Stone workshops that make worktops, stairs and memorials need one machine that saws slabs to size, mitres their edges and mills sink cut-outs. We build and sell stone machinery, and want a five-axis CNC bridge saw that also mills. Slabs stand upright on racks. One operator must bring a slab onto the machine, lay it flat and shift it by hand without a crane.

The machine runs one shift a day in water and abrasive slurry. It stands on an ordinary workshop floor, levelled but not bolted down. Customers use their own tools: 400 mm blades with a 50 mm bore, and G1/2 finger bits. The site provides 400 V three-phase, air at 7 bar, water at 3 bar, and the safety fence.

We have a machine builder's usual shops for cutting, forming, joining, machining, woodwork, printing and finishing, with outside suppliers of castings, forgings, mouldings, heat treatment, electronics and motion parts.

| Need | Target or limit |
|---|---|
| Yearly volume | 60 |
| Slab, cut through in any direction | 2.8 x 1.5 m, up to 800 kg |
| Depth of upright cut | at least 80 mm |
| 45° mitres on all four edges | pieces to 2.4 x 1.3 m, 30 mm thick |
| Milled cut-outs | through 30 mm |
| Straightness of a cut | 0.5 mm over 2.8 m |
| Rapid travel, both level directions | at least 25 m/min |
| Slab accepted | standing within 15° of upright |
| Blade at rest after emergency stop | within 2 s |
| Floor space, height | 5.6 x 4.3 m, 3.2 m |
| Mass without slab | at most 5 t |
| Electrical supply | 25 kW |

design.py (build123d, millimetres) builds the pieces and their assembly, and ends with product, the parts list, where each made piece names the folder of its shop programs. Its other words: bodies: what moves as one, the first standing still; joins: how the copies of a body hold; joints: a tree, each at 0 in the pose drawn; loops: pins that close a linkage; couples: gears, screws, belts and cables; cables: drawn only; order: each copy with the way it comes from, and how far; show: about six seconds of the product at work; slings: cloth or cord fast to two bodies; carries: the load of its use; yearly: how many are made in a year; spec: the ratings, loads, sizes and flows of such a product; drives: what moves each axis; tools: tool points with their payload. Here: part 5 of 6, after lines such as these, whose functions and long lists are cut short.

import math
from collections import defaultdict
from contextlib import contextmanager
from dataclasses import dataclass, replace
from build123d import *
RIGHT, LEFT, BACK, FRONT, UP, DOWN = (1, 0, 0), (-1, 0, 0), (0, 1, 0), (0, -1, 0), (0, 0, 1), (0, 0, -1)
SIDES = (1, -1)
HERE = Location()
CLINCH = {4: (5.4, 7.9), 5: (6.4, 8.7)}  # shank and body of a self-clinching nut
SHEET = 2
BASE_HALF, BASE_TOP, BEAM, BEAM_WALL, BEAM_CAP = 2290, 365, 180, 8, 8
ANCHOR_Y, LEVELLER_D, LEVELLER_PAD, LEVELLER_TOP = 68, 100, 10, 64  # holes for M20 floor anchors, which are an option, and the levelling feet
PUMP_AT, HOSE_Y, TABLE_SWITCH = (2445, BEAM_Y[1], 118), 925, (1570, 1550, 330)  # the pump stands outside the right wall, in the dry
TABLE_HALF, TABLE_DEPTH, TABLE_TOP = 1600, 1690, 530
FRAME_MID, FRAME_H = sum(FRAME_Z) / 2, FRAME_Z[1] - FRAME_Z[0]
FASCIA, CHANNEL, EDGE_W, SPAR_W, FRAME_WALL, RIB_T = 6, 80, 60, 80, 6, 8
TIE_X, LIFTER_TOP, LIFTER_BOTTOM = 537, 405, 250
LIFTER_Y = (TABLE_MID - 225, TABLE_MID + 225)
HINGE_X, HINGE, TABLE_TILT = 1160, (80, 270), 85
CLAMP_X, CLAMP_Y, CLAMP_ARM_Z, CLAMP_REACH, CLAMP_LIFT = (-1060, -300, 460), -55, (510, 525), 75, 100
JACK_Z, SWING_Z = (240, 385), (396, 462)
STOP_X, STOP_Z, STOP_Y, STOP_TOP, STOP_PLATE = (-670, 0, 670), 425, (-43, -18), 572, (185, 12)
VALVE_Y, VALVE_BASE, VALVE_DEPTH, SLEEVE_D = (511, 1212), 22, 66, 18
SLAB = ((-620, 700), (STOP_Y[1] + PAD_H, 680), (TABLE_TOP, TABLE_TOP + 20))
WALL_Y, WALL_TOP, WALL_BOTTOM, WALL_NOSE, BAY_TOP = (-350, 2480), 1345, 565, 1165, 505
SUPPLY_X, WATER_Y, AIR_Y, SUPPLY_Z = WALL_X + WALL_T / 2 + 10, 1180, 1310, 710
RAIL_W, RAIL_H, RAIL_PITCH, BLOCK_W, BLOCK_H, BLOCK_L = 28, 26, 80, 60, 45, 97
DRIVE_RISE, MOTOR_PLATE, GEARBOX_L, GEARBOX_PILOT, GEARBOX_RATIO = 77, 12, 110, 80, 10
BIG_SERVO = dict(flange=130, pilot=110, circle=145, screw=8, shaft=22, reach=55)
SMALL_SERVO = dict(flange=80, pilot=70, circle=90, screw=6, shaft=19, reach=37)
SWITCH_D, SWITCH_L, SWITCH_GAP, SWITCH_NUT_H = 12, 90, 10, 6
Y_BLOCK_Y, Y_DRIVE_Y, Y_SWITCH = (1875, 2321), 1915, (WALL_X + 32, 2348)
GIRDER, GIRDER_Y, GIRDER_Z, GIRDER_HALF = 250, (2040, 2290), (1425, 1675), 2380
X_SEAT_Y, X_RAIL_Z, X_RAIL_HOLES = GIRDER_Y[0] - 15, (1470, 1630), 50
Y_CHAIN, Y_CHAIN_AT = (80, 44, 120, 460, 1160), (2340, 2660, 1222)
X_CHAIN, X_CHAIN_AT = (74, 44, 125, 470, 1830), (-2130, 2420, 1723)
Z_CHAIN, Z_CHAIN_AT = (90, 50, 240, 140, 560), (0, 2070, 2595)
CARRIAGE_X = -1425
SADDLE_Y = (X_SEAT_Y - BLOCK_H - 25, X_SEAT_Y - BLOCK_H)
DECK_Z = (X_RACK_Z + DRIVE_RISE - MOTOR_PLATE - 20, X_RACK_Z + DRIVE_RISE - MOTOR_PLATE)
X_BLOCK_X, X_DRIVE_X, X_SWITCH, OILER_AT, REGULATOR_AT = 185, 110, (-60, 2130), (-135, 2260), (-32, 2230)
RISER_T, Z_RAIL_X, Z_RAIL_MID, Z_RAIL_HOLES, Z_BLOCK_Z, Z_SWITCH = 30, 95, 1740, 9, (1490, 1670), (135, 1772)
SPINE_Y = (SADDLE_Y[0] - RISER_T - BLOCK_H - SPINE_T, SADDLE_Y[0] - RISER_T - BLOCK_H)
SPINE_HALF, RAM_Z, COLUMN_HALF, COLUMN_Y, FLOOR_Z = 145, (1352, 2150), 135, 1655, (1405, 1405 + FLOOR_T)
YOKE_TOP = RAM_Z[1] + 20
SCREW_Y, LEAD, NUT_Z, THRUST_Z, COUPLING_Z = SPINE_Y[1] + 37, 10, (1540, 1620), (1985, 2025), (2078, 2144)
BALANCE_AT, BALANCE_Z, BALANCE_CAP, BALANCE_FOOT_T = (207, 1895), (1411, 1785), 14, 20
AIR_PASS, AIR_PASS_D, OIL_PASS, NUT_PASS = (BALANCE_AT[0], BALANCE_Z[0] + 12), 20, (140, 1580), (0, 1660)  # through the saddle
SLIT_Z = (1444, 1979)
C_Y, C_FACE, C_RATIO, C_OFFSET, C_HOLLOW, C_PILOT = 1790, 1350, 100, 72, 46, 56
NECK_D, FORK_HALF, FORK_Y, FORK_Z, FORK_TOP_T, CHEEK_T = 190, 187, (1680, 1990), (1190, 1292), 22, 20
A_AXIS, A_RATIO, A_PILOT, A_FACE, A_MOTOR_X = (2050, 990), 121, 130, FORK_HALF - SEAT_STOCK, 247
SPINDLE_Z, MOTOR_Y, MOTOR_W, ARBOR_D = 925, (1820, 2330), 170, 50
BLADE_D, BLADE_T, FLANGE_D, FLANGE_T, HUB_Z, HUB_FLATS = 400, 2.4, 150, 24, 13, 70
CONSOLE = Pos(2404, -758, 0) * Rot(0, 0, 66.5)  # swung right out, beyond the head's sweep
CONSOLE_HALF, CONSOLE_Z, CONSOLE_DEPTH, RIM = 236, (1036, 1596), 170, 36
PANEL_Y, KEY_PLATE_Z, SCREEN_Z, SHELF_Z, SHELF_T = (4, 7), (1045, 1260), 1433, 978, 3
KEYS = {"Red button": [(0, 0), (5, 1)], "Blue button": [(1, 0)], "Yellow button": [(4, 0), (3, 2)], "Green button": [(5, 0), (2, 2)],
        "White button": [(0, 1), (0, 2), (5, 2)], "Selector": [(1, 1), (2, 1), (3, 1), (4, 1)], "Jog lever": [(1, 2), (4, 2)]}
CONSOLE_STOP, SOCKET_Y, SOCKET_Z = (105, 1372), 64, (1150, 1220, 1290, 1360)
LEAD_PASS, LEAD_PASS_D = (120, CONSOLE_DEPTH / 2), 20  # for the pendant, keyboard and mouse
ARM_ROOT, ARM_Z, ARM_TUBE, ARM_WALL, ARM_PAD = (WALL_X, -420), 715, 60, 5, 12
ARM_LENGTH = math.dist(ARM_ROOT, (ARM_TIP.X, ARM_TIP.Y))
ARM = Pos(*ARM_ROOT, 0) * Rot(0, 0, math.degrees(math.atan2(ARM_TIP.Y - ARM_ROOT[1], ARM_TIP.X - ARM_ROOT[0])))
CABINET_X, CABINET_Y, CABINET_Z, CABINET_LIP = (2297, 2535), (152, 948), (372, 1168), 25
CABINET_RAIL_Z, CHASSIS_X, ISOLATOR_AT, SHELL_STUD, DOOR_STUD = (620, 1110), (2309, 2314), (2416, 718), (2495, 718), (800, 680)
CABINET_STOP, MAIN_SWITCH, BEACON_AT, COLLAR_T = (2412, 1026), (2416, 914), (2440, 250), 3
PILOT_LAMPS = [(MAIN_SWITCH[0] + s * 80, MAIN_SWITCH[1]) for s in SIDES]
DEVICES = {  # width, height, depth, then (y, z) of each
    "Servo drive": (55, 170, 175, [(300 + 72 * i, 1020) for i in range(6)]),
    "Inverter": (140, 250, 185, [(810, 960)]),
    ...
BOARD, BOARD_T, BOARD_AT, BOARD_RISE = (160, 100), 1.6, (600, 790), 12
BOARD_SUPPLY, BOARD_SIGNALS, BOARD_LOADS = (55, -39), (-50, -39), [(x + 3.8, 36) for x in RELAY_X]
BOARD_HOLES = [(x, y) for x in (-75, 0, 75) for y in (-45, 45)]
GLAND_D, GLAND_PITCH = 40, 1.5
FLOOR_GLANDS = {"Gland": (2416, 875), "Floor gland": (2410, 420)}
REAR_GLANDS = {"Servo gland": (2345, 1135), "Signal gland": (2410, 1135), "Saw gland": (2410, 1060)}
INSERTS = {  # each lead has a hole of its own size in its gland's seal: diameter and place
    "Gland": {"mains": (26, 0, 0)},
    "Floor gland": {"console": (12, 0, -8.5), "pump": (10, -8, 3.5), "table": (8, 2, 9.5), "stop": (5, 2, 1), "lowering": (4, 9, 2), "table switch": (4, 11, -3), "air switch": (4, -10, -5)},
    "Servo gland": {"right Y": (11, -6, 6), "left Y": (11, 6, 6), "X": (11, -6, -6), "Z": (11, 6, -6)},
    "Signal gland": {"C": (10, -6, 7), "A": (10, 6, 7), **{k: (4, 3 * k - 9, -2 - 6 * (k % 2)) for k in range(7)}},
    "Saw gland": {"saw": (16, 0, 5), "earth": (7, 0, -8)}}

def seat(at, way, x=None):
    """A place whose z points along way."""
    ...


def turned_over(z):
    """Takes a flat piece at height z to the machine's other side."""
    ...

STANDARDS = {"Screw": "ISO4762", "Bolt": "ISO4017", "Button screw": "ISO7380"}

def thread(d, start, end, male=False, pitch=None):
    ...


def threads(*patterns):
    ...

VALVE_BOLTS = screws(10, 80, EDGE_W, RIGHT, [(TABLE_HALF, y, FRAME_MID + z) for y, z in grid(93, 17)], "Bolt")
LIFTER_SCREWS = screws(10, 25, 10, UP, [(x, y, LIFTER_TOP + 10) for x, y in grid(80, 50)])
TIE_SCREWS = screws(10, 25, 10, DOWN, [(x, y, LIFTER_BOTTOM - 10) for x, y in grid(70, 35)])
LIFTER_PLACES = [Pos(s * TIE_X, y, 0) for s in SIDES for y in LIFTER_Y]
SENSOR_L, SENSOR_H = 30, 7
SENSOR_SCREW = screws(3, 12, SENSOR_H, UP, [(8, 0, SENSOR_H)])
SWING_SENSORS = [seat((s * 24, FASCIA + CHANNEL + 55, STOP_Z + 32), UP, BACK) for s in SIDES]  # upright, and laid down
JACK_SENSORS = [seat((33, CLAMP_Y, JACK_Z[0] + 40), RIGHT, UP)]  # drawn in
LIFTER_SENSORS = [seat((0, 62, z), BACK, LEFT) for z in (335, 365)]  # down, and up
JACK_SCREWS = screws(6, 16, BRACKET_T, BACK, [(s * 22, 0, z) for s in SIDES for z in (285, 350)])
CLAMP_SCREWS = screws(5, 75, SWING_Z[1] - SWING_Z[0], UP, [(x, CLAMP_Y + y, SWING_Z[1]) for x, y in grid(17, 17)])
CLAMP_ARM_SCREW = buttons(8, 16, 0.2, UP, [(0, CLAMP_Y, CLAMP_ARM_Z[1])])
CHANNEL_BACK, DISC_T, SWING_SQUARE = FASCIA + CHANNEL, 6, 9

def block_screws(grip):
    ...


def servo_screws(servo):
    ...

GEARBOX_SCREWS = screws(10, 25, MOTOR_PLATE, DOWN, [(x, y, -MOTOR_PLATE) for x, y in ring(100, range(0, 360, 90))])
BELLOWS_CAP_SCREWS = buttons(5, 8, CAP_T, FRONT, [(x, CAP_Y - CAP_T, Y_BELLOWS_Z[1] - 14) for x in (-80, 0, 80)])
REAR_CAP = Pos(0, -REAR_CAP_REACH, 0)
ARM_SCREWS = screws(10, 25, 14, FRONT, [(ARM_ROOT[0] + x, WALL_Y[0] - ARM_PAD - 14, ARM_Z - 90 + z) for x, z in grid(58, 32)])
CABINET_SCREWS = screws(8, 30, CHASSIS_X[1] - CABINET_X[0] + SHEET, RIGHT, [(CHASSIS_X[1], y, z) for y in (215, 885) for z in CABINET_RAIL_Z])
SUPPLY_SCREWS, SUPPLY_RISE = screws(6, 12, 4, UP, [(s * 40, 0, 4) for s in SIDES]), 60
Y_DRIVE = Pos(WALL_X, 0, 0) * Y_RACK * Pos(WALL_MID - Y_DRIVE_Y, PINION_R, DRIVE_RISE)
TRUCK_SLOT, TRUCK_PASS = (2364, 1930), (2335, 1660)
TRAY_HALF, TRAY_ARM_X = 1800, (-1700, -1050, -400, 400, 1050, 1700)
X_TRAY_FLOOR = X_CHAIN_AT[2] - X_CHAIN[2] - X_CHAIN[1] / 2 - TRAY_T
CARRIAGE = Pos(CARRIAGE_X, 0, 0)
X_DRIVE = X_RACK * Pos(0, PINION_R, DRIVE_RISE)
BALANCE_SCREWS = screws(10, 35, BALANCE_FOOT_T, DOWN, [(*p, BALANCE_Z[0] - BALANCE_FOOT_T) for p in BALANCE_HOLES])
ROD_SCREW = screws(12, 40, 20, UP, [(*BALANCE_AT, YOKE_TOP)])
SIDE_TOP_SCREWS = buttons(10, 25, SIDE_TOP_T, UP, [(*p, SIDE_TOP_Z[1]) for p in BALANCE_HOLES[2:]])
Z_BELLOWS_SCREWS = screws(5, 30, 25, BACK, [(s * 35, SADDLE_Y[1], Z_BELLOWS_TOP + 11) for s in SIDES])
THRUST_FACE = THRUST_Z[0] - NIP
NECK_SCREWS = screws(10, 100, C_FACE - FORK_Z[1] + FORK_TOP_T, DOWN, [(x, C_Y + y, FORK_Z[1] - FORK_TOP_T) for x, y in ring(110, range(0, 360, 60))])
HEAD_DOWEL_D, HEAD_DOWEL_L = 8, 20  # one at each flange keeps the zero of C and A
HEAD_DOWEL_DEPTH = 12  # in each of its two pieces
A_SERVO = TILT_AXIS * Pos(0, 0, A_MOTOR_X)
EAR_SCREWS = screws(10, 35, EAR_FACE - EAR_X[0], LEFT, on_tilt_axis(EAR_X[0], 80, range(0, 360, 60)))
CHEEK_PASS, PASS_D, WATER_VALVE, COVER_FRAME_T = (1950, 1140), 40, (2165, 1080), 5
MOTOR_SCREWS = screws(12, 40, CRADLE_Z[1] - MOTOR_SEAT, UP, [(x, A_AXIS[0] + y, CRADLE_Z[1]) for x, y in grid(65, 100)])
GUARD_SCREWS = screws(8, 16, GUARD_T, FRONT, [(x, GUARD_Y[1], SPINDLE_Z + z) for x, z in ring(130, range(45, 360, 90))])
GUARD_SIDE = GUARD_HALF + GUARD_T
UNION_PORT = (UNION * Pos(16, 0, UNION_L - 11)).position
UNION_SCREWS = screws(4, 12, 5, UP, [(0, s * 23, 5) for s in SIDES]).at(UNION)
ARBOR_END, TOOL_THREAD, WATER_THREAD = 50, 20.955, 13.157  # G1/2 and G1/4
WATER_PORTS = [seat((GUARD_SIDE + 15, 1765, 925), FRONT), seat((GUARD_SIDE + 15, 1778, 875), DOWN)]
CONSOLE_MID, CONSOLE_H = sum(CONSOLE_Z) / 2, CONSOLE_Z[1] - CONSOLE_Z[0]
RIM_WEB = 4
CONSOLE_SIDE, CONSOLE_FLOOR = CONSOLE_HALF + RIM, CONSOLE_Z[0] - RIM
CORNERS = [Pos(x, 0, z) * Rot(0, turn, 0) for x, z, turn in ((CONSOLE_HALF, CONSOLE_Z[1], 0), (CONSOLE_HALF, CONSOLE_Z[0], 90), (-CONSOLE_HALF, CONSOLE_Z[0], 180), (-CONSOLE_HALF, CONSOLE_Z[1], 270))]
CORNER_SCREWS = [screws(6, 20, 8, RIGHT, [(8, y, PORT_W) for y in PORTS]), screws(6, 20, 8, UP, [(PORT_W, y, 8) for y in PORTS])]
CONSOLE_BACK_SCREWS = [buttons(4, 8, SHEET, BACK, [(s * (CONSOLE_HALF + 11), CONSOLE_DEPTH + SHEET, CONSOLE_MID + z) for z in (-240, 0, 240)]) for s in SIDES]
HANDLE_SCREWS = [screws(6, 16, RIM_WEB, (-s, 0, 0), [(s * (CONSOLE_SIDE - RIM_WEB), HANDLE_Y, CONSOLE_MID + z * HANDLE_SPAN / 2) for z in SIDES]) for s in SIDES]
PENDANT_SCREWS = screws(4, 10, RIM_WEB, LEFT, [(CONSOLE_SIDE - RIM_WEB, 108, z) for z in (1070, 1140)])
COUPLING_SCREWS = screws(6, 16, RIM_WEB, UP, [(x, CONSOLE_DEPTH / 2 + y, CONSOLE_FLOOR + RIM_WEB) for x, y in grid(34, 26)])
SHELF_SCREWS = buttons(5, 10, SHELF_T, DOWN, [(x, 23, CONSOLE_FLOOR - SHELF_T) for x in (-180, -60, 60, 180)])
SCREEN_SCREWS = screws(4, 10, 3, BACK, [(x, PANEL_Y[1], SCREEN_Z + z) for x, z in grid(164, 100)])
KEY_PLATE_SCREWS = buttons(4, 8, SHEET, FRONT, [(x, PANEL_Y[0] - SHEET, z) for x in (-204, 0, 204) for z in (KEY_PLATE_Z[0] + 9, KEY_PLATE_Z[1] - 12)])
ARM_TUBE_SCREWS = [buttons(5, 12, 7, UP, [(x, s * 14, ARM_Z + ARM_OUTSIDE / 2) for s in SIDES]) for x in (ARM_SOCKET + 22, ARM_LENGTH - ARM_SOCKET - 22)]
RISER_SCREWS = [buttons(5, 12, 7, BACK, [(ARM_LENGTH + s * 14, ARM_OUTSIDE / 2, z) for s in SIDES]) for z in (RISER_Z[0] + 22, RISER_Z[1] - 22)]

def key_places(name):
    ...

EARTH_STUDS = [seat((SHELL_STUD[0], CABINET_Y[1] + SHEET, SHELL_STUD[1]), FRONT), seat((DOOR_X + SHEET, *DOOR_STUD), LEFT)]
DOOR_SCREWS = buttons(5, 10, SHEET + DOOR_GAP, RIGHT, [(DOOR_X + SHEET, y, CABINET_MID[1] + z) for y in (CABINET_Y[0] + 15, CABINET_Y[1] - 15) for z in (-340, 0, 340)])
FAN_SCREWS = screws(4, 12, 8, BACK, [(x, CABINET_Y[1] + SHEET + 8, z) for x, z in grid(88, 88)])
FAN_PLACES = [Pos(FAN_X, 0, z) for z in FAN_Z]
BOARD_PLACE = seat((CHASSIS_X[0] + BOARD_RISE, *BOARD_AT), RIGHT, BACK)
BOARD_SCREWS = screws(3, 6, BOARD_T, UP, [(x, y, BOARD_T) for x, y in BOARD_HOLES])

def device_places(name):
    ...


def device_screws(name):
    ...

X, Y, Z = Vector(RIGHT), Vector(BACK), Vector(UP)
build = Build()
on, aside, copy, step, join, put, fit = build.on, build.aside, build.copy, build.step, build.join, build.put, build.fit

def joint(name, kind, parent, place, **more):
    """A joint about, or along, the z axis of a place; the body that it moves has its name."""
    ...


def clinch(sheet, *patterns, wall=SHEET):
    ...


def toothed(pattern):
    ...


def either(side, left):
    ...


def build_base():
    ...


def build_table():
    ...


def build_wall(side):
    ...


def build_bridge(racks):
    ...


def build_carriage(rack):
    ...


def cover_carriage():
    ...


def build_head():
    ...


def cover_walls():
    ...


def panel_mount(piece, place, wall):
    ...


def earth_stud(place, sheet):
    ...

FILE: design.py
def build_cabinet():
    near, far = CABINET_Y[0] - SHEET, CABINET_Y[1] + SHEET
    with aside("cabinet", 300 * X):
        shell = put("Cabinet shell", HERE)
        clinch(shell, DOOR_SCREWS, FAN_SCREWS.at(*FAN_PLACES))
        put("Cabinet roof", HERE, 50 * Z, weld=shell)
        put("Cabinet floor", HERE, -50 * Z, weld=shell)
        earth_stud(EARTH_STUDS[0], shell)
    for piece, spot in FLOOR_GLANDS.items():
        panel_mount(piece, seat((*spot, CABINET_Z[0] - SHEET), DOWN, RIGHT), SHEET)
    for piece, (x, z) in REAR_GLANDS.items():
        panel_mount(piece, seat((x, far, z), BACK, RIGHT), SHEET)
    put("Chassis spacer", [seat((CABINET_X[0], p.position.Y, p.position.Z), RIGHT) for p in CABINET_SCREWS.seats], 300 * X)
    with aside("chassis", 300 * X):
        chassis = put("Chassis", HERE)
        with on(frame=BOARD_PLACE):
            put("Standoff", [Pos(x, y, -BOARD_RISE) for x, y in BOARD_HOLES], -20 * Z, press=chassis)
            put("Relay board", HERE, 50 * Z)
            fit(BOARD_SCREWS)
        for name in DEVICES:
            put(name, device_places(name), 50 * X)
        toothed(device_screws("Earth bar").at(*device_places("Earth bar")))
        fit(*[device_screws(name).at(*device_places(name)) for name in DEVICES])
    fit(CABINET_SCREWS)
    put("Filter fan", FAN_PLACES, 60 * Y)
    fit(FAN_SCREWS.at(*FAN_PLACES))
    place = seat((CABINET_STOP[0], near, CABINET_STOP[1]), FRONT, RIGHT)
    put("Stop collar", place, -20 * Y)
    panel_mount("Stop button", place * Pos(0, 0, COLLAR_T), SHEET + COLLAR_T)
    for piece, (x, z) in (("Main switch", MAIN_SWITCH), *[("Pilot lamp", spot) for spot in PILOT_LAMPS]):
        panel_mount(piece, seat((x, near, z), FRONT, RIGHT), SHEET)
    panel_mount("Beacon", Pos(*BEACON_AT, CABINET_Z[1] + SHEET), SHEET)
    place = seat((ISOLATOR_AT[0], far, ISOLATOR_AT[1]), BACK, RIGHT)
    put("Isolator", place, -40 * Y, 200 * X)
    put("Isolator handle", place, 30 * Y)
    put("Door gasket", HERE, 30 * X)
    put("Door spacer", [p * Pos(0, 0, -DOOR_SCREWS.grip) for p in DOOR_SCREWS.seats], 30 * X)
    with aside("door", 50 * X):
        earth_stud(EARTH_STUDS[1], put("Cabinet door", HERE))
    fit(DOOR_SCREWS)


def build_console_box():
    bottom = put("Bottom rim", HERE)
    put("Console bush", Pos(0, CONSOLE_DEPTH / 2, CONSOLE_FLOOR + RIM_WEB), 20 * Z, press=bottom)
    put("Lead bush", Pos(*LEAD_PASS, CONSOLE_FLOOR + RIM_WEB), 20 * Z, press=bottom)
    clinch(bottom, SHELF_SCREWS, wall=RIM_WEB)
    for corner, s, piece, nuts in zip(CORNERS[1:], SIDES, ("Right rim", "Left rim"), CONSOLE_BACK_SCREWS):
        put("Console corner", corner, s * 50 * X)
        clinch(put(piece, HERE, 50 * Z), nuts, wall=RIM_WEB)
        fit(*[pattern.at(corner) for pattern in CORNER_SCREWS])
    clinch(put("Console panel", HERE, 650 * Z), KEY_PLATE_SCREWS, wall=PANEL_Y[1] - PANEL_Y[0])
    put("Top rim", HERE, 50 * Z)
    put("Console corner", [CORNERS[0], CORNERS[3]], 50 * Z)
    fit(*[pattern.at(CORNERS[0], CORNERS[3]) for pattern in CORNER_SCREWS])
    put("Handwheel", HERE, 50 * X)
    fit(PENDANT_SCREWS)
    panel_mount("Stop button", seat((CONSOLE_SIDE, *CONSOLE_STOP), RIGHT), RIM_WEB)
    for z in SOCKET_Z:
        panel_mount("Panel socket", seat((CONSOLE_SIDE, SOCKET_Y, z), RIGHT), RIM_WEB)
    for s, pattern in zip(SIDES, HANDLE_SCREWS):
        put("Handle", either(s, turned_over(CONSOLE_MID)), s * 50 * X)
        fit(pattern)
    join("glue", *step([copy("Panel computer"), copy("Screen")], -100 * Y))
    fit(SCREEN_SCREWS)
    with aside("keys", -80 * Y):
        put("Key plate", HERE)
        for name in KEYS:
            put(name, key_places(name), 80 * Y)
            put("Bezel ring", key_places(name), -70 * Y)
    fit(KEY_PLATE_SCREWS)


def build_console():
    root = step([copy("Wall joint"), copy("Arm root", ARM, "console arm")], -100 * Y)
    fit(ARM_SCREWS)
    with on("console arm", ARM):
        put("Arm tube", HERE, 60 * X)
        put("Arm elbow", HERE, 60 * X)
        put("Arm riser", HERE, 60 * Z)
        neck = step([copy("Coupling foot"), copy("Coupling head", ARM.inverse() * CONSOLE, "console")], 60 * Z)
        fit(*ARM_TUBE_SCREWS, *RISER_SCREWS)
        joint("console arm", "hinge", "frame", Pos(0, 0, ARM_Z), range=[-5, 0], holds_by=root)
        joint("console", "hinge", "console arm", Pos(ARM_LENGTH, 0, CONSOLE_FLOOR), range=[-15, 0], holds_by=neck)
    with on("console", CONSOLE):
        with aside("console", 100 * Z):
            build_console_box()
        fit(COUPLING_SCREWS, then=(40 * Z, 200 * Y))
        shelf = put("Shelf", HERE, -30 * Z)
        fit(SHELF_SCREWS)
        put("Console back", HERE, 30 * Y)
        fit(*CONSOLE_BACK_SCREWS)
        for piece in ("Keyboard", "Mouse"):
            put(piece, HERE, 50 * Z, rests=shelf)


build_base()
build_table()
x_rack = build_bridge([build_wall(s) for s in SIDES])
with on("X", CARRIAGE):
    build_carriage(x_rack)
    with on("C"):
        build_head()
    cover_carriage()
cover_walls()
build_cabinet()
build_console()
with on("slab"):
    put("Slab", HERE, 100 * Z)
joint("slab", "slide", "table", Pos(0, SLAB[1][1] / 2, TABLE_TOP), range=[0, 100], loose=True)


# ---------------------------------------------------------------- pieces

WHITE, YELLOW, BLACK, GREY = "#e6e4dc paint", "#f0b400 paint", "#1c1c1e paint", "#b9bbb8 paint"
STEEL, SHEET_STEEL = "mild steel S235", "steel DC01"


def made(material, finish, *names):
    return {name: {"folder": name.lower().replace(" ", "_"), "material": material, "finish": finish} for name in names}


def bought(name, finish, material="steel C45", **parts):
    """A unit and its parts, each with its grams and any threads."""
    parts = {part.replace("_", " "): facts if isinstance(facts, tuple) else (facts,) for part, facts in parts.items()}
    return {part: {"bought": name, "finish": finish, "material": material, "grams": grams, **({"threads": more} if more else {})} for part, (grams, *more) in parts.items()}

def bought_screw(s):
    size = f"M{s.d}x{s.length}"
    if s.kind in STANDARDS:
        return {"bought": f"{STANDARDS[s.kind]} {size}", "finish": "zinc steel"}
    grams = round(0.0055 * s.d ** 2 * (s.length + 3 * s.d))
    return bought(f"socket screw {size} with captive washer", "zinc steel", "bolt steel 23MnB4", Screw=(grams, thread(s.d, (0, 0, 0), (0, 0, -s.reach), True)))["Screw"]


ALUMINIUM, RACE = "aluminium 6061-T6", "bearing steel 100Cr6"
STUD = thread(8, (0, 0, 0), (0, 0, -10), True)
KEY_THREAD, STEM_THREAD = thread(22, (0, 0, 6), (0, 0, -SHEET), True, 1), thread(22, (0, 0, 0), (0, 0, -14), True, 1)
PORT_THREADS = [[thread(WATER_THREAD, p.position, (p * Pos(0, 0, -depth)).position, male, 1.337) for p in WATER_PORTS] for male, depth in ((False, 12), (True, 9))]

PIECES = {
    **made(STEEL, WHITE, "Base beam", "Cross beam", "Beam cap", "Foot", "Foot plate", "End pad", "Middle pad", "Rest pad", "Switch plate", "Hinge cheek", "Cylinder cheek", "Pump shelf", "Tread", "Stringer",
           "Fascia", "Stop plate", "Lifter tube", "Front channel", "Channel rib", "Tube cap", "Rear tube", "Side tube", "Tube sleeve", "Spar", "Middle tube", "Outer tube", "Hinge lug", "Hinge boss", "Rod cheek", "Lifter plate", "Roller bar", "Roller tie",
           "Tie seat", "Clamp bracket", "Slab angle", "Wall skin", "Front band", "Bay band", "Rear band", "Window liner", "Corner liner", "Slope liner", "Wall rib",
           "Top bar", "End sole", "Middle sole", "Curved gusset", "Outer gusset", "Y tray", "Cabinet rail", "Supply pad", "Arm pad", "Chain anchor"),
    **made(STEEL, YELLOW, "Front cap", "Rear cap", "Truck plate", "Striker", "Girder", "Girder rib", "Girder seat", "Rail strip", "Rack strip", "Tray arm", "X tray", "Cable tray", "Saddle", "Deck", "Rear box side",
           "Chain cheek", "Side box top", "Ram floor", "Balance foot", "Spine", "Column", "Column floor", "Yoke", "Hood boss", "Cover frame", "Guard back", "Guard rim", "Guard post", "Guard cover"),
    **made(SHEET_STEEL, YELLOW, "Pinion guard", "Coupling guard", "Truck wrap", "Truck inner side", "Truck outer side", "Truck nose", "Rear box lid", "Rear box hatch", "Right side box", "Left side box", "Lower hood",
           "Upper hood", "Hood roof", "Roof strip", "Hood chin", "Right shoulder", "Left shoulder", "Hood back", "Right cover shell", "Left cover shell", "Cover front", "Cover step", "Cover back"),
    **made(STEEL, BLACK, "Fork top", "Fork front", "Drive cheek", "Bearing cheek", "Drive ear", "Bearing ear", "Cradle plate"),
    **made(STEEL, "zinc steel", "End washer", "Clamp arm", "Stop block", "Motor plate", "Flap strip", "Chassis", "Chassis spacer"),
    **made(SHEET_STEEL, "zinc steel", "End shim", "Middle shim"),
    **made("steel C45", "blackened steel", "Riser", "Nut housing", "Thrust housing", "Thrust cap"),
    **made("steel C45", "zinc steel", "Pin", "Trunnion", "Bearing cap", "Blade flange"),
    **made("steel C45", BLACK, "Neck"),
    **made("alloy steel 42CrMo4", "zinc steel", "Stop finger", "Stop shaft", "Stop disc"),
    **made("phosphor bronze", "phosphor bronze", "Hinge bush"),
    **made("pine", "pine", "Plain slat", "Roller slat"),
    **made("rubber", "black rubber", "Splash flap"),
    **made("foam", "black rubber", "Door gasket"),
    **made(SHEET_STEEL, WHITE, "Cabinet shell", "Cabinet roof", "Cabinet floor", "Cabinet door"),
    **made(STEEL, GREY, "Arm tube", "Arm riser", "Shelf"),
    **made(SHEET_STEEL, GREY, "Console back"),
    **made("aluminium 6063-T6", "aluminium", "Top rim", "Bottom rim", "Left rim", "Right rim"),
    **made("aluminium 5052-H32", "aluminium", "Console panel"),
    **made("stainless steel 304", "stainless steel", "Key plate"),
    **made("aluminium 6063-T6", BLACK, "Console corner"),
    **made("FR4", "green", "Relay board"),
    **{piece: bought_screw(s) for piece, s in build.screws.items()},
    "Lock nut": {"bought": "ISO4032 M20"},
    "Switch nut": {"bought": "ISO4035 M12x1"},
    "Earth nut": {"bought": "ISO4032 M5"},
    "Earth stud": {"bought": "STUD M5x12"},
    "Dowel": {"bought": "ISO2338 12x30"},
    "Head dowel": {"bought": f"ISO2338 {HEAD_DOWEL_D}x{HEAD_DOWEL_L}"},
    **bought(f"hardened and ground diamond locating pin {HEAD_DOWEL_D}, p6 shank {HEAD_DOWEL_DEPTH} long", "steel", Diamond_pin=7),
    **{f"Clinch nut M{d}": {"bought": f"CLINCH M{d}"} for d in CLINCH},
    "Standoff": {"bought": f"STANDOFF M3x{BOARD_RISE}"},
    "Slab": {"bought": "marble slab 20 mm", "material": "stone", "finish": "#f2f0ea plastic", "grams": 48000, "prop": True},
    **bought("levelling foot M20 with 100 mm pad", "zinc steel", Levelling_foot=(720, thread(20, (0, 0, LEVELLER_PAD), (0, 0, LEVELLER_TOP), True))),
    **bought("grease nipple DIN 71412 A M8", "zinc steel", Grease_nipple=(5, thread(8, (0, 0, 0), (0, 0, -6), True))),
    **bought("magnetic position switch 24 V IP67", "black plastic", "PA6", Position_switch=8),
    **bought("hydraulic power pack 400 V 2.2 kW 10 MPa IP55 with 24 V valves", "dark grey paint", Power_pack=42000),
    **bought("hydraulic cylinder 80/45 x 580, double-acting, with dual load-holding valve", "dark grey paint", Lift_barrel=17000, Lift_rod=14000),
    **bought("solenoid valve block 24 V 2 W with regulator", "aluminium", ALUMINIUM, Valve_block=(900, *threads(VALVE_BOLTS))),
    **bought("guided air cylinder 100 x 30 with exhaust throttles", "aluminium", ALUMINIUM, Lifter_body=(4800, *threads(LIFTER_SCREWS, SENSOR_SCREW.at(*LIFTER_SENSORS))), Lifter_rod=(3200, *threads(TIE_SCREWS))),
    **bought("swivel castor 50 mm M8", "#c8281e plastic", Castor=(260, STUD)),
    **bought("guided air cylinder 32 x 100", "aluminium", ALUMINIUM, Jack_body=(1500, *threads(JACK_SCREWS, SENSOR_SCREW.at(*JACK_SENSORS))), Jack_rod=(750, *threads(CLAMP_SCREWS))),
    **bought("air swing cylinder 32, 90 degrees", "aluminium", ALUMINIUM, Clamp_body=230, Clamp_rod=(250, *threads(CLAMP_ARM_SCREW))),
    **bought("air rotary actuator 90 degrees with end stops", "aluminium", ALUMINIUM, Swing_body=(950, *threads(SENSOR_SCREW.at(*SWING_SENSORS))), Swing_shaft=350),
    **bought("polyurethane pad 40 x 15 M8", "#d8c060 plastic", "TPU", Slab_pad=(33, STUD)),
    **bought("polyurethane buffer 20 x 20 M8", "black rubber", "TPU", Buffer=(15, STUD)),
    **bought("water ball valve G1/2 with strainer", "brass", "brass C360", Water_inlet=900),
    **bought("air filter-regulator G1/2 with lockable shut-off and pressure switch 24 V", GREY, ALUMINIUM, Air_unit=1100),
    **bought("precision air regulator G1/2, relieving, with check valve", GREY, ALUMINIUM, Balance_regulator=650),
    **bought("profile rail HGR30 x 2760", "steel", Y_rail=12300),
    **bought("profile rail HGR30 x 3960", "steel", X_rail=17700),
    **bought("profile rail HGR30 x 680", "steel", Z_rail=3000),
    **bought("ball block HGH30CA", "steel", Ball_block=(900, *threads(block_screws(0)))),
    **bought("rack module 2, 24 x 24 x 2400", "steel", Y_rack=9700),
    **bought("rack module 2, 24 x 24 x 3393", "steel", X_rack=13700),
    **bought("hardened pinion module 2, 30 teeth, keyed", "steel", Pinion=450),
    **bought("planetary reducer 120, 10:1", "#2a2c30 paint", Gearbox_case=(4600, *threads(GEARBOX_SCREWS, servo_screws(BIG_SERVO).at(Pos(0, 0, GEARBOX_L)))), Gearbox_output=1600, Gearbox_input=1200),
    **bought("servo motor 400 V 1.3 kW 8.3 N m with absolute encoder", BLACK, Travel_servo=5400, Travel_rotor=1900),
    **bought("servo motor 400 V 1.3 kW 8.3 N m with absolute encoder and 24 V brake", BLACK, Lift_servo=7300, Lift_rotor=1900),
    **bought("servo motor 400 V 1 kW 3.2 N m with absolute encoder", BLACK, Swivel_servo=2300, Swivel_rotor=800),
    **bought("servo motor 400 V 1 kW 3.2 N m with absolute encoder and 24 V brake", BLACK, Tilt_servo=3000, Tilt_rotor=800),
    **bought("inductive switch M12 24 V", "nickel", "brass C360", Limit_switch=(60, thread(SWITCH_D, (0, 0, 0), (0, 0, SWITCH_L), True, 1))),
    **bought("ball screw 32 x 10 with nut", "steel", Ball_screw=(3500, thread(25, (0, SCREW_Y, THRUST_FACE + 29), (0, SCREW_Y, THRUST_FACE + 52), True, 1.5)), Ball_nut=950),
    **bought("angular contact ball bearing 7205 B 2RS", "steel", RACE, Thrust_outer=90, Thrust_inner=50),
    **bought("ball bearing 6207 2RS", "steel", RACE, Tilt_outer=190, Tilt_inner=100),
    **bought("precision lock nut M25 x 1.5", "blackened steel", Shaft_nut=(105, thread(25, (0, 0, 0), (0, 0, 20), pitch=1.5))),
    **bought("jaw coupling 55 x 66 with keyed clamping hubs", "aluminium", ALUMINIUM, Coupling=350),
    **bought("air cylinder ISO 21287 80 x 320", "aluminium", ALUMINIUM, Balance_barrel=(3600, *threads(BALANCE_SCREWS, SIDE_TOP_SCREWS)), Balance_rod=(2000, *threads(ROD_SCREW))),
    **bought("hollow cycloidal reducer 100:1 with main bearings and seal", "steel", Swivel_case=5000, Swivel_output=(4100, *threads(NECK_SCREWS)), Swivel_input=100),
    **bought("cycloidal reducer 121:1 with main bearings and seal", "steel", Tilt_case=(5400, *threads(servo_screws(SMALL_SERVO).at(A_SERVO))), Tilt_output=(3100, *threads(EAR_SCREWS)), Tilt_input=430),
    **bought("saw motor 400 V 11 kW 3000 rpm with bored shaft and thermistor", "#8d9094 paint", Saw_motor=(52000, *threads(MOTOR_SCREWS, GUARD_SCREWS, UNION_SCREWS)),
             Saw_shaft=(24000, thread(36, (0, 0, FLANGE_T), (0, 0, ARBOR_END), True, 3), thread(TOOL_THREAD, (0, 0, ARBOR_END), (0, 0, ARBOR_END - 20), pitch=1.814))),
    **bought("diamond saw blade 400 x 50", "steel", Blade=2400),
    **bought("arbor nut M36 x 3 left-hand", "zinc steel", Blade_nut=(270, thread(36, (0, 0, 0), (0, 0, 22), pitch=3))),
    **bought("diamond finger bit 20 G1/2", "steel", Finger_bit=(210, thread(TOOL_THREAD, (0, 0, 0), (0, 0, -15), True, 1.814))),
    **bought("rotary union for water, 20 mm shaft, with face seal", "brass", "brass C360", Rotary_union=220),
    **bought("twin water solenoid valve 24 V 8 W with flow switch", "brass", "brass C360", Water_valve=900),
    **bought("water manifold 2 x G1/4", "aluminium", ALUMINIUM, Manifold=(230, *PORT_THREADS[0])),
    **bought("jointed coolant hose 270 long G1/4", "#1d4fb0 plastic", "acetal (POM)", Front_nozzle=(45, PORT_THREADS[1][0])),
    **bought("jointed coolant hose 140 long G1/4", "#1d4fb0 plastic", "acetal (POM)", Edge_nozzle=(25, PORT_THREADS[1][1])),
    **bought("metering oil pump 24 V 20 W with 1 l tank", GREY, ALUMINIUM, Oiler=2200),
    **bought("LED status bar 24 V 8 W", "#0e4a48 plastic", "PC", Status_lamp=520),
    **bought("way bellows 216 wide, 60 folds, 160 to 2200 long", "#e8a200 fabric", "fabric", Front_bellows=(1200, *threads(BELLOWS_CAP_SCREWS)), Rear_bellows=(1200, *threads(BELLOWS_CAP_SCREWS.at(REAR_CAP)))),
    **bought("way bellows 340 x 355, 80 folds, 210 to 3450 long", "#f0b000 fabric", "fabric", Right_bellows=9000, Left_bellows=9000),
    **bought("way bellows 280 x 72, 17 folds, 50 to 380 long", "black fabric", "fabric", Z_bellows=(450, *threads(Z_BELLOWS_SCREWS))),
    **bought("energy chain 44 x 80, R120, with shelves and dividers", "black plastic", "PA6-GF30", Y_chain=2300),
    **bought("energy chain 44 x 74, R125, with shelves and dividers", "black plastic", "PA6-GF30", X_chain=2900),
    **bought("energy chain 50 x 90, R240, with shelves and dividers", "black plastic", "PA6-GF30", Z_chain=1900),
    **bought("support arm wall joint, torque hinge with end stops", GREY, ALUMINIUM, Wall_joint=1900, Arm_root=1300),
    **bought("support arm elbow 60 x 60", GREY, ALUMINIUM, Arm_elbow=1100),
    **bought("support arm console coupling, torque hinge with end stops", GREY, ALUMINIUM, Coupling_foot=850, Coupling_head=(600, *threads(COUPLING_SCREWS))),
    **bought("panel computer 15 inch 24 V 45 W", "black plastic", ALUMINIUM, Panel_computer=(4200, *threads(SCREEN_SCREWS))),
    **bought("panel computer 15 inch 24 V 45 W", "#a9c8f5 plastic", "glass", Screen=340),
    **bought("bow handle 480", "aluminium", ALUMINIUM, Handle=(600, *threads(HANDLE_SCREWS[0]))),
    **bought("handwheel pendant 24 V", "dark grey plastic", "ABS", Handwheel=(380, *threads(PENDANT_SCREWS))),
    **bought("USB keyboard", "#55585c plastic", "ABS", Keyboard=400),
    **bought("USB mouse", "black plastic", "ABS", Mouse=100),
    **{f"{colour} button": bought(f"push button 22 mm 24 V {colour.lower()}", f"{colour.lower()} plastic", "PA6", Key=(60, KEY_THREAD))["Key"] for colour in ("Red", "Blue", "Yellow", "Green", "White")},
    **bought("selector switch 22 mm 24 V", "black plastic", "PA6", Selector=(65, KEY_THREAD)),
    **bought("jog switch 22 mm 24 V", "black plastic", "PA6", Jog_lever=(75, KEY_THREAD)),
    **bought("ring nut M22 x 1", "chrome", "zinc", Bezel_ring=(13, thread(22, (0, 0, 0), (0, 0, 8), pitch=1))),
    **bought("emergency stop button 22 mm, two contacts", "red plastic", "PA6", Stop_button=(60, STEM_THREAD)),
    **bought("stop button collar 22 mm", "yellow plastic", "PA6", Stop_collar=9),
    **bought("pilot lamp 22 mm 24 V 0.5 W", "#55585c plastic", "PC", Pilot_lamp=(25, STEM_THREAD)),
    **bought("USB socket 22 mm with cap", "black plastic", "PA6", Panel_socket=(30, STEM_THREAD)),
    **bought("control power switch 22 mm 24 V", "#9a9aa0 plastic", "PA6", Main_switch=(60, STEM_THREAD)),
    **bought("signal beacon 24 V 3 W", "red plastic", "PC", Beacon=(330, STEM_THREAD)),
    **bought("servo drive 400 V 1.5 kW 14 A peak with braking resistor, dynamic brake and safe torque off", "#d9d9d4 plastic", "PC-ABS", Servo_drive=1700),
    **bought("inverter 400 V 11 kW 25 A with heat sink, fan, brake chopper and safe torque off", "dark grey plastic", "PC-ABS", Inverter=5200),
    **bought("braking resistor 40 ohm, 10 kJ a stop, with thermal switch", "aluminium", ALUMINIUM, Brake_resistor=750),
    **bought("fuse terminals 24 V, six ways, with 5 x 20 fuses", "light grey plastic", "PA6", Fuse_terminals=130),
    **bought("motion controller 24 V 15 W, six axes", "dark grey plastic", "PC-ABS", Motion_controller=1100),
    **bought("power supply 400 V to 24 V 20 A", "aluminium", ALUMINIUM, Power_supply=1100),
    **bought("line filter 400 V 63 A", "aluminium", ALUMINIUM, Line_filter=1800),
    **bought("contactor 400 V 65 A, 24 V coil", "dark grey plastic", "PA6", Contactor=1100),
    **bought("safety relay 24 V, two channels, with instant 6 A and 1.5 s delayed contacts", "yellow plastic", "PA6", Safety_relay=360),
    **bought("circuit breaker 400 V 63 A, three poles", "white plastic", "PA6", Breaker=380),
    **bought("fuse holder 400 V, three poles, with 10 x 38 fuses", "white plastic", "PA6", Fuse_holder=210),
    **bought("motor starter 400 V 2.2 kW with overload relay, 24 V coil", "dark grey plastic", "PA6", Pump_starter=650),
    **bought("earth terminal bar, twelve ways", "brass", "brass C360", Earth_bar=300),
    **bought("isolating switch 400 V 63 A, three poles, 22 mm collar", "dark grey plastic", "PA6", Isolator=(450, KEY_THREAD)),
    **bought("lockable rotary handle M22 x 1", "red plastic", "PA6", Isolator_handle=(60, thread(22, (0, 0, 0), (0, 0, 8), pitch=1))),
    **bought("toothed lock washer DIN 6798 A 5.3", "zinc steel", "spring steel", Toothed_washer=0.3),
    **bought("spacer 10 x 5.3 x 3.5", "white plastic", "PA6", Door_spacer=0.2),
    **bought("filter fan 24 V 20 W 160 m3/h", "light grey plastic", "ABS", Filter_fan=750),
    **bought("cable bush 40, push-in", "black plastic", "PA6", Cheek_bush=7),
    **bought("cable bush 36, push-in", "black plastic", "PA6", Console_bush=3),
    **bought("cable bush 20, push-in", "black plastic", "PA6", Lead_bush=1),
    **{name: bought(f"cable gland M40 x 1.5 with seal for {' + '.join(str(d) for d, _, _ in leads.values())} mm", "black plastic", "PA6",
                    Gland=(45, thread(GLAND_D, (0, 0, 0), (0, 0, -12), True, GLAND_PITCH)))["Gland"] for name, leads in INSERTS.items()},
    **bought("gland nut M40 x 1.5", "black plastic", "PA6", Gland_nut=(8, thread(GLAND_D, (0, 0, 0), (0, 0, 7), pitch=GLAND_PITCH)))}


# ---------------------------------------------------------------- cables and hoses where covered

# 400 V three-phase, 63 A: mains lead 5 x 16 mm2, isolator, breaker, line filter, contactor; from there the drives (25 A fuses), the inverter (32 A) and the pump starter (10 A).
# 24 V, 20 A: power supply (4 A fuses), fed ahead of the contactor; its fuse terminals feed the controller and its sensors (2 A), the console (4 A), the safety relay (1 A),
# each fan (2 A) and, through the safety relay's instant contacts, the relay board and the controller's valve outputs (6.3 A).
# Servo drives 1 to 6 (14 A peak): right Y, left Y, X, Z, C, A; one hybrid lead each, 4 x 1.5 mm2 with pairs for encoder and brake.
# Inverter (25 A): saw motor, 4 x 6 mm2 with a pair for its thermistor; the controller starts it and sets its speed.
# Relay board: Z brake, A brake, water valve, pump starter, lowering valve of the power pack, oiler; the controller sets it.
# Controller inputs: four limit switches, table switch, position switches, flow and pressure switches, console keys, handwheel, power switch, the safety relay's signal;
# outputs: air valves, the water valve's choice of outlet, status bar, pilot lamps, beacon.
# It tilts the table only while the key for it is held, the bridge stands at the rear with the ram raised and C and A at 0, all three stop fingers report upright and the rollers down.
# It moves the head's axes only while the table switch reports the table down, and folds a finger only while the table is flat and the rollers are up.
# Each stop button has its own two-channel lead to the safety relay, which makes a category 1 stop. Its instant contacts take the 24 V off the relay board and the valves,
# so that the Z and A brakes close, the table stands and the water shuts, and tell the drives and the inverter to brake: the bridge stands after 0.1 s, the blade (4.5 kJ) after 0.9 s.
# Its delayed contacts then take the torque off all six drives and the inverter, and drop the contactor. In a power cut each drive shorts its motor's windings.
# The console's other leads meet at terminals on its computer's back.
# Earth bar: a lead each to the cabinet's shell, its door and the frame; each motor is earthed through its own lead.
# Air, 0.7 MPa: air unit, then the table's valve blocks, and the balance regulator, which feeds the lower ends of the balance cylinders.
# Water, 0.3 MPa: inlet and solenoid valve on the fork; from there the manifold with its two nozzles, or the rotary union, spindle and finger bit.
# Plugs, cable lugs, tees, ties and the edge trim of the sheet windows are not drawn
CABLES = []
GLAND_RUN = CABINET_Y[1] + 110  # leads run straight this far behind the cabinet
LEAD_BLACK, LEAD_ORANGE, LEAD_EARTH, AIR_BLUE, OIL_LINE = "black rubber", "#d9731a plastic", "#9bbf30 plastic", "#2a6fc9 plastic", "#d8cfa8 plastic"
LANES = {  # across a chain, and from its middle toward the inside of the bend: the thick lines lie outermost, where they bend at 8 diameters or more
    "saw": (-20.5, -8), "water": (-3.5, -8), "X": (11, -8), "Z": (23.5, -8),
    "C": (-23, 6), "A": (-11.5, 6), "air": (0, 6), "right Y": (12, 6), "left Y": (24, 6),
    **{k: (8 * k - 24, 14) for k in range(7)}}


def cable(d, finish, *runs):
    """A run is a body and its corners; a corner is rounded by its fourth number, or by four diameters."""
    corners = [(body, Vector(*c[:3]), c[3] if c[3:] else 4 * d) for body, *points in runs for c in points]
    legs = [b[1] - a[1] for a, b in zip(corners, corners[1:])]
    through = [[corners[0][0], corners[0][1], legs[0]]]
    for k, ((body, at, radius), before, after) in enumerate(zip(corners[1:], legs, legs[1:])):
        turn, a, b = math.radians(before.get_angle(after)), before.normalized(), after.normalized()
        back = min(radius * math.tan(turn / 2), before.length * (0.49 if k else 0.95), after.length * (0.49 if legs[k + 2:] else 0.95))
        middle = [[body, at + (b - a).normalized() * back * math.tan(turn / 4), a + b]] if back > 35 and turn > 1 else []
        through += [[body, at - a * back, a], *middle, [body, at + b * back, b]] if back > 1 else [[body, at, b]]
    through.append([corners[-1][0], corners[-1][1], legs[-1]])
    CABLES.append({"d": d, "finish": finish, "through": [[body, [round(v, 1) for v in at], [round(v, 3) for v in way.normalized()]] for body, at, way in through]})


def on_carriage(body, *corners):
    return (body, *[(CARRIAGE_X + x, *rest) for x, *rest in corners])


def in_slot(u, v):
    return TRUCK_SLOT[0] + 0.8 * v, TRUCK_SLOT[1] + 1.5 * u


def to_truck(u, v):
    (x, y, z), r = Y_CHAIN_AT, Y_CHAIN[2] - v
    return [("frame", (x + u, 1400, z - r), (x + u, y + r, z - r, r)),
            ("Y", (x + u, y + r, z + r, r), (x + u, 2130, z + r), (*in_slot(u, v), z + r - 20))]


def to_tray(u, v):
    (y, z), lane = TRUCK_PASS, (X_CHAIN_AT[1] + u, X_CHAIN_AT[2] - X_CHAIN[2] + v)
    return [*to_truck(u, v), ("Y", (*in_slot(u, v), 1715 - v), (2330 + u, y + v, 1715 - v), (2130, y + v, z + u), (2010, y + v, z + u), (TRAY_HALF + 60, *lane))]


def to_left_truck(u, v):
    """In the tray, beside the X chain."""
    (y, z), lane = TRUCK_PASS, (X_CHAIN_AT[1] - X_CHAIN[0] / 2 - 15, X_TRAY_FLOOR + 10 + v)
    return [*to_tray(u, v), ("Y", (1500, *lane), (-TRAY_HALF - 60, *lane), (-2010, y + v, z + u))]


def to_carriage(u, v):
    (x, y, z), r = X_CHAIN_AT, X_CHAIN[2] - v
    return [*to_tray(u, v), ("Y", (x - r, y + u, z - r, r)), ("X", (x - r, y + u, z + r, r))]


def in_rear_box(x, u, v):
    return x, X_CHAIN_AT[1] + u, X_CHAIN_AT[2] + X_CHAIN[2] - v


def to_hood(u, v):
    (_, y, z), r = Z_CHAIN_AT, Z_CHAIN[2] - v
    return [*to_carriage(u, v), on_carriage("X", in_rear_box(u - 60, u, v), (u, y + r, 1930), (u, y + r, z + r, r)), on_carriage("Z", (u, y - r, z + r, r), (u, y - r, YOKE_TOP + 163))]


def to_fork(u, v, x, y):
    """x and y: its place in the hollow swivel."""
    return [*to_hood(u, v), on_carriage("Z", (x, C_Y + y, 2200)), on_carriage("C", (x, C_Y + y, 1200))]


def in_gland(lead):
    """A lead's diameter, and its place in its gland."""
    name = next(name for name, leads in INSERTS.items() if lead in leads)
    (a, b), (d, u, v) = {**FLOOR_GLANDS, **REAR_GLANDS}[name], INSERTS[name][lead]
    return d, a + u, b + v


def from_cabinet(lead, k):
    """Up from that servo drive's top, and out through a rear gland."""
    (_, x, z), (y, middle) = in_gland(lead), DEVICES["Servo drive"][3][k]
    return "frame", (x, y, middle + DEVICES["Servo drive"][1] / 2), (x, y, z), (x, GLAND_RUN, z)


def unit_front(name, k=0, rise=0):
    _, _, depth, spots = DEVICES[name]
    return CHASSIS_X[1] + depth, spots[k][0], spots[k][1] + rise


def terminal(spot):
    return tuple((BOARD_PLACE * Pos(*spot, BOARD_T + 8)).position)


def wire_axes():
    socket, y_socket = BIG_SERVO["flange"] / 2 + 16, (Y_DRIVE_Y, WALL_TOP + DRIVE_RISE + GEARBOX_L + 113)
    y_plug, x_drive = Y_DRIVE.position.X - socket, X_DRIVE.position + Z * (GEARBOX_L + 113)
    bend = y_plug - 80  # leaves room for a straight plug
    cable(11, LEAD_ORANGE, from_cabinet("right Y", 0), *to_truck(*LANES["right Y"]),
          ("Y", (*in_slot(*LANES["right Y"]), 1745), (bend, 1960, 1745), (bend, *y_socket), (y_plug, *y_socket)))
    y, z = (a + b for a, b in zip(TRUCK_PASS, LANES["left Y"][::-1]))
    cable(11, LEAD_ORANGE, from_cabinet("left Y", 1), *to_left_truck(*LANES["left Y"]),
          ("Y", (-2140, y, z), (-bend, 2200, 1745), (-bend, 1960, 1745), (-bend, *y_socket), (-y_plug, *y_socket)))
    u, v = LANES["X"]
    cable(11, LEAD_ORANGE, from_cabinet("X", 2), *to_carriage(u, v),
          on_carriage("X", in_rear_box(x_drive.X, u, v), (x_drive.X, X_CHAIN_AT[1] + u, x_drive.Z), (x_drive.X, x_drive.Y + socket, x_drive.Z)))
    cable(11, LEAD_ORANGE, from_cabinet("Z", 3), *to_hood(*LANES["Z"]), on_carriage("Z", (150, 1830, YOKE_TOP + 163), (150, SCREW_Y, YOKE_TOP + 163), (socket, SCREW_Y, YOKE_TOP + 163)))
    c_socket = (C_Y - C_OFFSET, FLOOR_Z[1] + 98)
    cable(10, LEAD_ORANGE, from_cabinet("C", 4), *to_hood(*LANES["C"]), on_carriage("Z", (95, c_socket[0], 2200), (95, *c_socket), (56, *c_socket)))
    x, (y, z) = A_MOTOR_X + 133, A_AXIS
    cable(10, LEAD_ORANGE, from_cabinet("A", 5), *to_fork(*LANES["A"], 13, 0), on_carriage("C", (60, *CHEEK_PASS), (x, *CHEEK_PASS), (x, y + 130, 1100), (x, y + 130, z), (x, y + 56, z)))
    d, x, z = in_gland("saw")
    cable(d, LEAD_ORANGE, ("frame", (x, 880, z), (x, GLAND_RUN, z)), *to_fork(*LANES["saw"], 0, 12), on_carriage("A", (0, 2229, 1200), (0, 2229, SPINDLE_Z + 130)))


def wire_sensors():
    def start(k, relay=None):
        _, x, z = in_gland(k)
        source = terminal(BOARD_LOADS[relay]) if relay else (CHASSIS_X[1] + 30, 420 + 5 * k, 850)
        return "frame", source, (*source[:2], 880), (x, 716, 880), (x, 716, z), (x, GLAND_RUN, z)
    lanes = [LANES[k] for k in range(7)]
    top = WALL_TOP + SWITCH_GAP + SWITCH_L
    cable(4, LEAD_BLACK, start(0), *to_truck(*lanes[0]), ("Y", (*in_slot(*lanes[0]), 1470), (2372, 1990, 1700), (2372, 2310, 1700), (*Y_SWITCH, 1560), (*Y_SWITCH, top)))
    cable(4, LEAD_BLACK, start(1), *to_left_truck(*lanes[1]), ("Y", (-Y_SWITCH[0], Y_SWITCH[1], TRUCK_PASS[1] + lanes[1][0]), (-Y_SWITCH[0], Y_SWITCH[1], top)))
    cable(4, LEAD_BLACK, start(2), *to_carriage(*lanes[2]), on_carriage("X", in_rear_box(X_SWITCH[0], *lanes[2]), (*X_SWITCH, 1850), (*X_SWITCH, GIRDER_Z[1] + SWITCH_GAP + SWITCH_L)))
    x, z = Z_SWITCH
    cable(4, LEAD_BLACK, start(3), *to_carriage(*lanes[3]), on_carriage("X", in_rear_box(12, *lanes[3]), (12, 2130, z), (x, 2110, z), (x, SPINE_Y[1] + SWITCH_GAP + SWITCH_L, z)))
    cable(4, LEAD_BLACK, start(4, 5), *to_carriage(*lanes[4]), on_carriage("X", in_rear_box(OILER_AT[0], *lanes[4]), (OILER_AT[0], 2380, DECK_Z[1] + 155), (OILER_AT[0], OILER_AT[1] + 45, DECK_Z[1] + 155)))
    cable(4, LEAD_BLACK, start(5), *to_hood(*lanes[5]), on_carriage("Z", (0, COLUMN_Y - 18, 2220), (0, COLUMN_Y - 18, SLIT_Z[1] + 12)))
    y, z = CHEEK_PASS
    cable(4, LEAD_BLACK, start(6, 2), *to_fork(*lanes[6], 3, -16), on_carriage("C", (-60, y, z + 13), (-370, y, z + 13), (-370, *WATER_VALVE), (-FORK_HALF - 95, *WATER_VALVE)))


def lay_water():
    """Both hoses that cross the tilt joint pass near its axis, in a loop that has length to spare."""
    (y, z), (vy, vz), x = CHEEK_PASS, WATER_VALVE, -FORK_HALF - 28
    inlet, tail = SUPPLY_X + SUPPLY_RISE, GUARD_SIDE + 15
    cable(14, LEAD_BLACK, ("frame", (2700, WATER_Y, 7), (inlet, WATER_Y, 7), (inlet, WATER_Y, SUPPLY_Z - 55)))
    cable(14, LEAD_BLACK, ("frame", (inlet, WATER_Y, SUPPLY_Z + 55), (inlet, WATER_Y, 900), (2335, 1250, 1093)), *to_fork(*LANES["water"], -11, -4),
          on_carriage("C", (-60, y - 8, z), (-350, y - 8, z), (x, vy - 55, vz + 20), (x, vy - 20, vz + 20)))
    cable(12, LEAD_BLACK, on_carriage("C", (x, vy - 20, vz - 15), (x, vy - 60, vz - 15), (-290, y + 9, z - 5), (-105, y + 9, z - 5)),
          on_carriage("A", (-60, 2125, 1130), (120, 2125, 1095), (120, 1860, 1080), (120, 1829, 900), (tail + 30, 1829, 895), (tail + 90, 1815, 950), (tail + 75, 1790, 1040), (tail, 1782, 1035), (tail, 1782, 968)))
    _, port_y, port_z = UNION_PORT
    cable(8, LEAD_BLACK, on_carriage("C", (x, vy - 20, vz + 2), (x, vy - 50, vz + 2), (-310, y + 9, z + 6.5), (-125, y + 9, z + 6.5)),
          on_carriage("A", (-112, 2170, 1105), (-112, 2240, 1000), (-112, port_y, port_z), tuple(UNION_PORT)))


def lay_carriage_lines():
    """Air and oil go down behind the saddle, through the deck's notch."""
    (rx, ry), (ox, oy), port, behind = REGULATOR_AT, OILER_AT, DECK_Z[1] + 32, SADDLE_Y[1] + 10
    x = SUPPLY_X + SUPPLY_RISE
    cable(10, AIR_BLUE, ("frame", (2700, AIR_Y + 80, 5), (x, AIR_Y + 80, 5), (x, AIR_Y + 80, SUPPLY_Z), (x, AIR_Y + 30, SUPPLY_Z)))
    cable(10, AIR_BLUE, ("frame", (x, AIR_Y - 30, SUPPLY_Z + 8), (x, AIR_Y - 75, SUPPLY_Z + 8), (2360, AIR_Y - 75, 900), (2360, 1290, 1108)), *to_carriage(*LANES["air"]),
          on_carriage("X", in_rear_box(rx, *LANES["air"]), (rx, ry + 110, port), (rx, ry + 30, port)))
    for s in SIDES:
        x, z = s * AIR_PASS[0], AIR_PASS[1]
        cable(10, AIR_BLUE, on_carriage("X", (rx + 14 * s, ry - 30, port), (rx + 14 * s, 2160, port), (16 * s, 2070, port), (16 * s, behind, port), (16 * s, behind, z + 10), (100 * s, 2015, z), (x, 2015, z), (x, BALANCE_AT[1] + 48, z)))
        trunk, block_end = 58 * s, s * (X_BLOCK_X - BLOCK_L / 2)
        cable(4, OIL_LINE, on_carriage("X", (ox + 8 * s, oy - 55, port - 16), (ox + 8 * s, 2040 + 6 * s, port - 16), (trunk, 2030, port - 16), (trunk, behind, port - 16), (trunk, behind, X_RAIL_Z[0] + 20), (block_end, behind, X_RAIL_Z[0] + 20)))
        cable(4, OIL_LINE, on_carriage("X", (trunk, behind, X_RAIL_Z[1]), (block_end, behind, X_RAIL_Z[1])))
        for k, middle in zip(SIDES, Z_BLOCK_Z):
            x, z, y = s * OIL_PASS[0], OIL_PASS[1] - 2.5 * k, SADDLE_Y[0] - RISER_T - 10
            cable(4, OIL_LINE, on_carriage("X", (trunk, behind, z), (x, behind, z), (x, y, z), (s * Z_RAIL_X, y, z), (s * Z_RAIL_X, y, middle + k * BLOCK_L / 2)))
    x, z = NUT_PASS
    cable(4, OIL_LINE, on_carriage("X", (58, behind + 4, z + 30), (x, behind + 4, z + 30), (x, behind + 4, z), (x, SCREW_Y + 24, z), (x, SCREW_Y + 24, NUT_Z[1] + 12)))


def lay_hydraulics():
    """From the pump's inner face they drop beside the base, and run in under it."""
    px, py, pz = PUMP_AT
    for s, name in zip(SIDES, ("right", "left")):
        for k in SIDES:
            n = 1.5 + s + k / 2
            port, y, high, low = (1339 + 18 * k, 74 - 4 * k), HOSE_Y + 18 * k, pz + 45 + 30 * n, 80 + 15 * s
            drop = (BASE_HALF + 35, 1455 - 16 * n)
            cable(14, LEAD_BLACK, ("frame", (px - 75, py, high), (drop[0], py, high), (*drop, high), (*drop, 45), (2000, drop[1], 45), (1620 + 18 * n, y, low), (s * HINGE_X + 130 + 18 * k, y, low)),
                  (f"{name} lift barrel", (s * HINGE_X + 130 + 18 * k, *port), (s * HINGE_X + 25, *port)))


def from_floor_gland(start, lead, z):
    """From a unit's front, down through the floor gland to a height z under the cabinet."""
    _, x, y = in_gland(lead)
    return start, (x + 95, *start[1:]), (x + 95, y, 450), (x, y, 425), (x, y, z)


def switch_lead(place):
    return tuple((place * Pos(-SENSOR_L / 2, 0, SENSOR_H / 2)).position)

def tube_table():
    """Six tubes run along the front: lift, swing and stop, each there and back. The first clamp or stop ends them, and the others are teed in; so is each position switch into a lead beside them."""
    face, base = (TABLE_HALF - EDGE_W - depth for depth in (VALVE_DEPTH, VALVE_BASE))

    def hung(x, k):
        return x, 30 + 7 * k, 250

    def sag(x, k):
        return x - 430, 55 + 7 * k, 205 - 6 * (k % 3), 300

    def to_valves(k):
        """It sags from one clamp to the next, and passes under the hinge."""
        x, y, z = 1300 + 7 * k, VALVE_Y[0] + 45 * (k // 2 - 1), 400 + 7 * k
        spans = [p for c in CLAMP_X[1:] for p in (sag(c, k), hung(c - 170, k), hung(c + 60, k))]
        return *spans, sag(HINGE_X, k), (HINGE_X, 30 + 7 * k, 205), (x, 108, 230), (x, 108, z), (x, y, z), (face, y, z)
    for n, (x, stop) in enumerate(zip(CLAMP_X, STOP_X)):
        for k, z in enumerate((255, 350, 410, 448)):
            body, y = ("table", CLAMP_Y - 36) if z < JACK_Z[1] else (f"clamp {n + 1} lift", CLAMP_Y - 22.5)
            end = [hung(x - 60, k)] if n else [(x + 60, 20 + 7 * k, 205), *to_valves(k)]
            cable(6, AIR_BLUE, (body, (x, y, z), (x, -125, z)), ("table", (x - 115, -95, 0.4 * z + 170, 60), (x - 95, -10 + 3 * k, 205, 60), *end))
        for k in (4, 5):
            y, drop = CHANNEL_BACK + 9 * k - 16, stop - 35 - 10 * k
            end = (to_valves(k)[1:], [hung(CLAMP_X[2] - 60, k)], [sag(HINGE_X, k)])[n]
            cable(6, AIR_BLUE, ("table", (stop - 36, y, STOP_Z), (drop - 20, y, STOP_Z), (drop - 20, y, 280, 70), (stop + 20, 55 + 7 * k, 220, 100), *end))
    *trunk, (_, y, z) = to_valves(6)
    cable(5, LEAD_BLACK, ("table", hung(CLAMP_X[0] + 60, 6), *trunk, (base, y, z)))
    for x, stop, next_clamp in zip(CLAMP_X, STOP_X, (*CLAMP_X[1:], HINGE_X)):
        start = switch_lead(Pos(x, 0, 0) * JACK_SENSORS[0])
        cable(3, LEAD_BLACK, ("table", start, (*start[:2], 225), hung(x + 60, 6)))
        for k, place in enumerate(SWING_SENSORS):
            (u, v, z), y = switch_lead(Pos(stop, 0, 0) * place), CHANNEL_BACK + 21 - 5 * k
            cable(3, LEAD_BLACK, ("table", (u, v, z), (u, y, z), (stop + 105, y, z), (stop + 105, y, 280), sag(next_clamp, 6)[:3]))
    for s in SIDES:
        for k in SIDES:
            rear, front = (y + 20 * k for y in LIFTER_Y[::-1])
            x, port = s * (900 + 6 * k), s * (TIE_X + 98)
            cable(8, AIR_BLUE, ("table", (s * face, VALVE_Y[1] + 45 * k, 400), (s * 1420, VALVE_Y[1] + 45 * k, 400), (s * 1380, rear, 355), (s * 1000, rear, 355), (x, rear, 385), (port, rear, 385)))
            cable(8, AIR_BLUE, ("table", (x, rear, 385), (x, front, 385), (port, front, 385)))
    for k, place in enumerate(LIFTER_SENSORS):
        start = switch_lead(LIFTER_PLACES[1] * place)
        x, y, port = TIE_X + 45 + 5 * k, start[1] + 12 + 4 * k, VALVE_Y[1] + 78 + 6 * k
        cable(3, LEAD_BLACK, ("table", start, (x, *start[1:]), (x, y, 385), (930, y, 385), (1000, y, 360), (1330, y, 360), (1420, port, FRAME_MID), (base, port, FRAME_MID)))
    x = SUPPLY_X + SUPPLY_RISE
    air = (x, AIR_Y - 30, SUPPLY_Z - 8), (x, AIR_Y - 75, SUPPLY_Z - 8), (x + 25, AIR_Y - 75, 150), (x + 25, 444, 150)
    for d, finish, start, k in ((8, LEAD_BLACK, from_floor_gland(unit_front("Motion controller", 0, -40), "table", 150), 0), (10, AIR_BLUE, air, 14)):
        cable(d, finish, ("frame", *start, (1650, 430 + k, 150), (1560, 108, 150)), ("table", (1490 + k, 108, 260), (1490 + k, 108, FRAME_MID), (1490 + k, VALVE_Y[0] - 58, FRAME_MID)))
        y = LIFTER_Y[0] + 46 + k
        back = [(1490 + k, VALVE_Y[0] + 58, 400), (1490 + k, y, 400)]
        cable(d, finish, ("table", *back[:1], (1490 + k, VALVE_Y[1] - 58, 400)))
        cable(d, finish, ("table", *back, (1300, y, 362), (1050, y, 362), (800, y, 465), (-800, y, 465), (-1050, y, 362), (-1300, y, 362), *[(-p[0], *p[1:]) for p in back[::-1]]))
        cable(d, finish, ("table", (-1490 - k, VALVE_Y[0] + 58, 400), (-1490 - k, VALVE_Y[1] - 58, 400)))
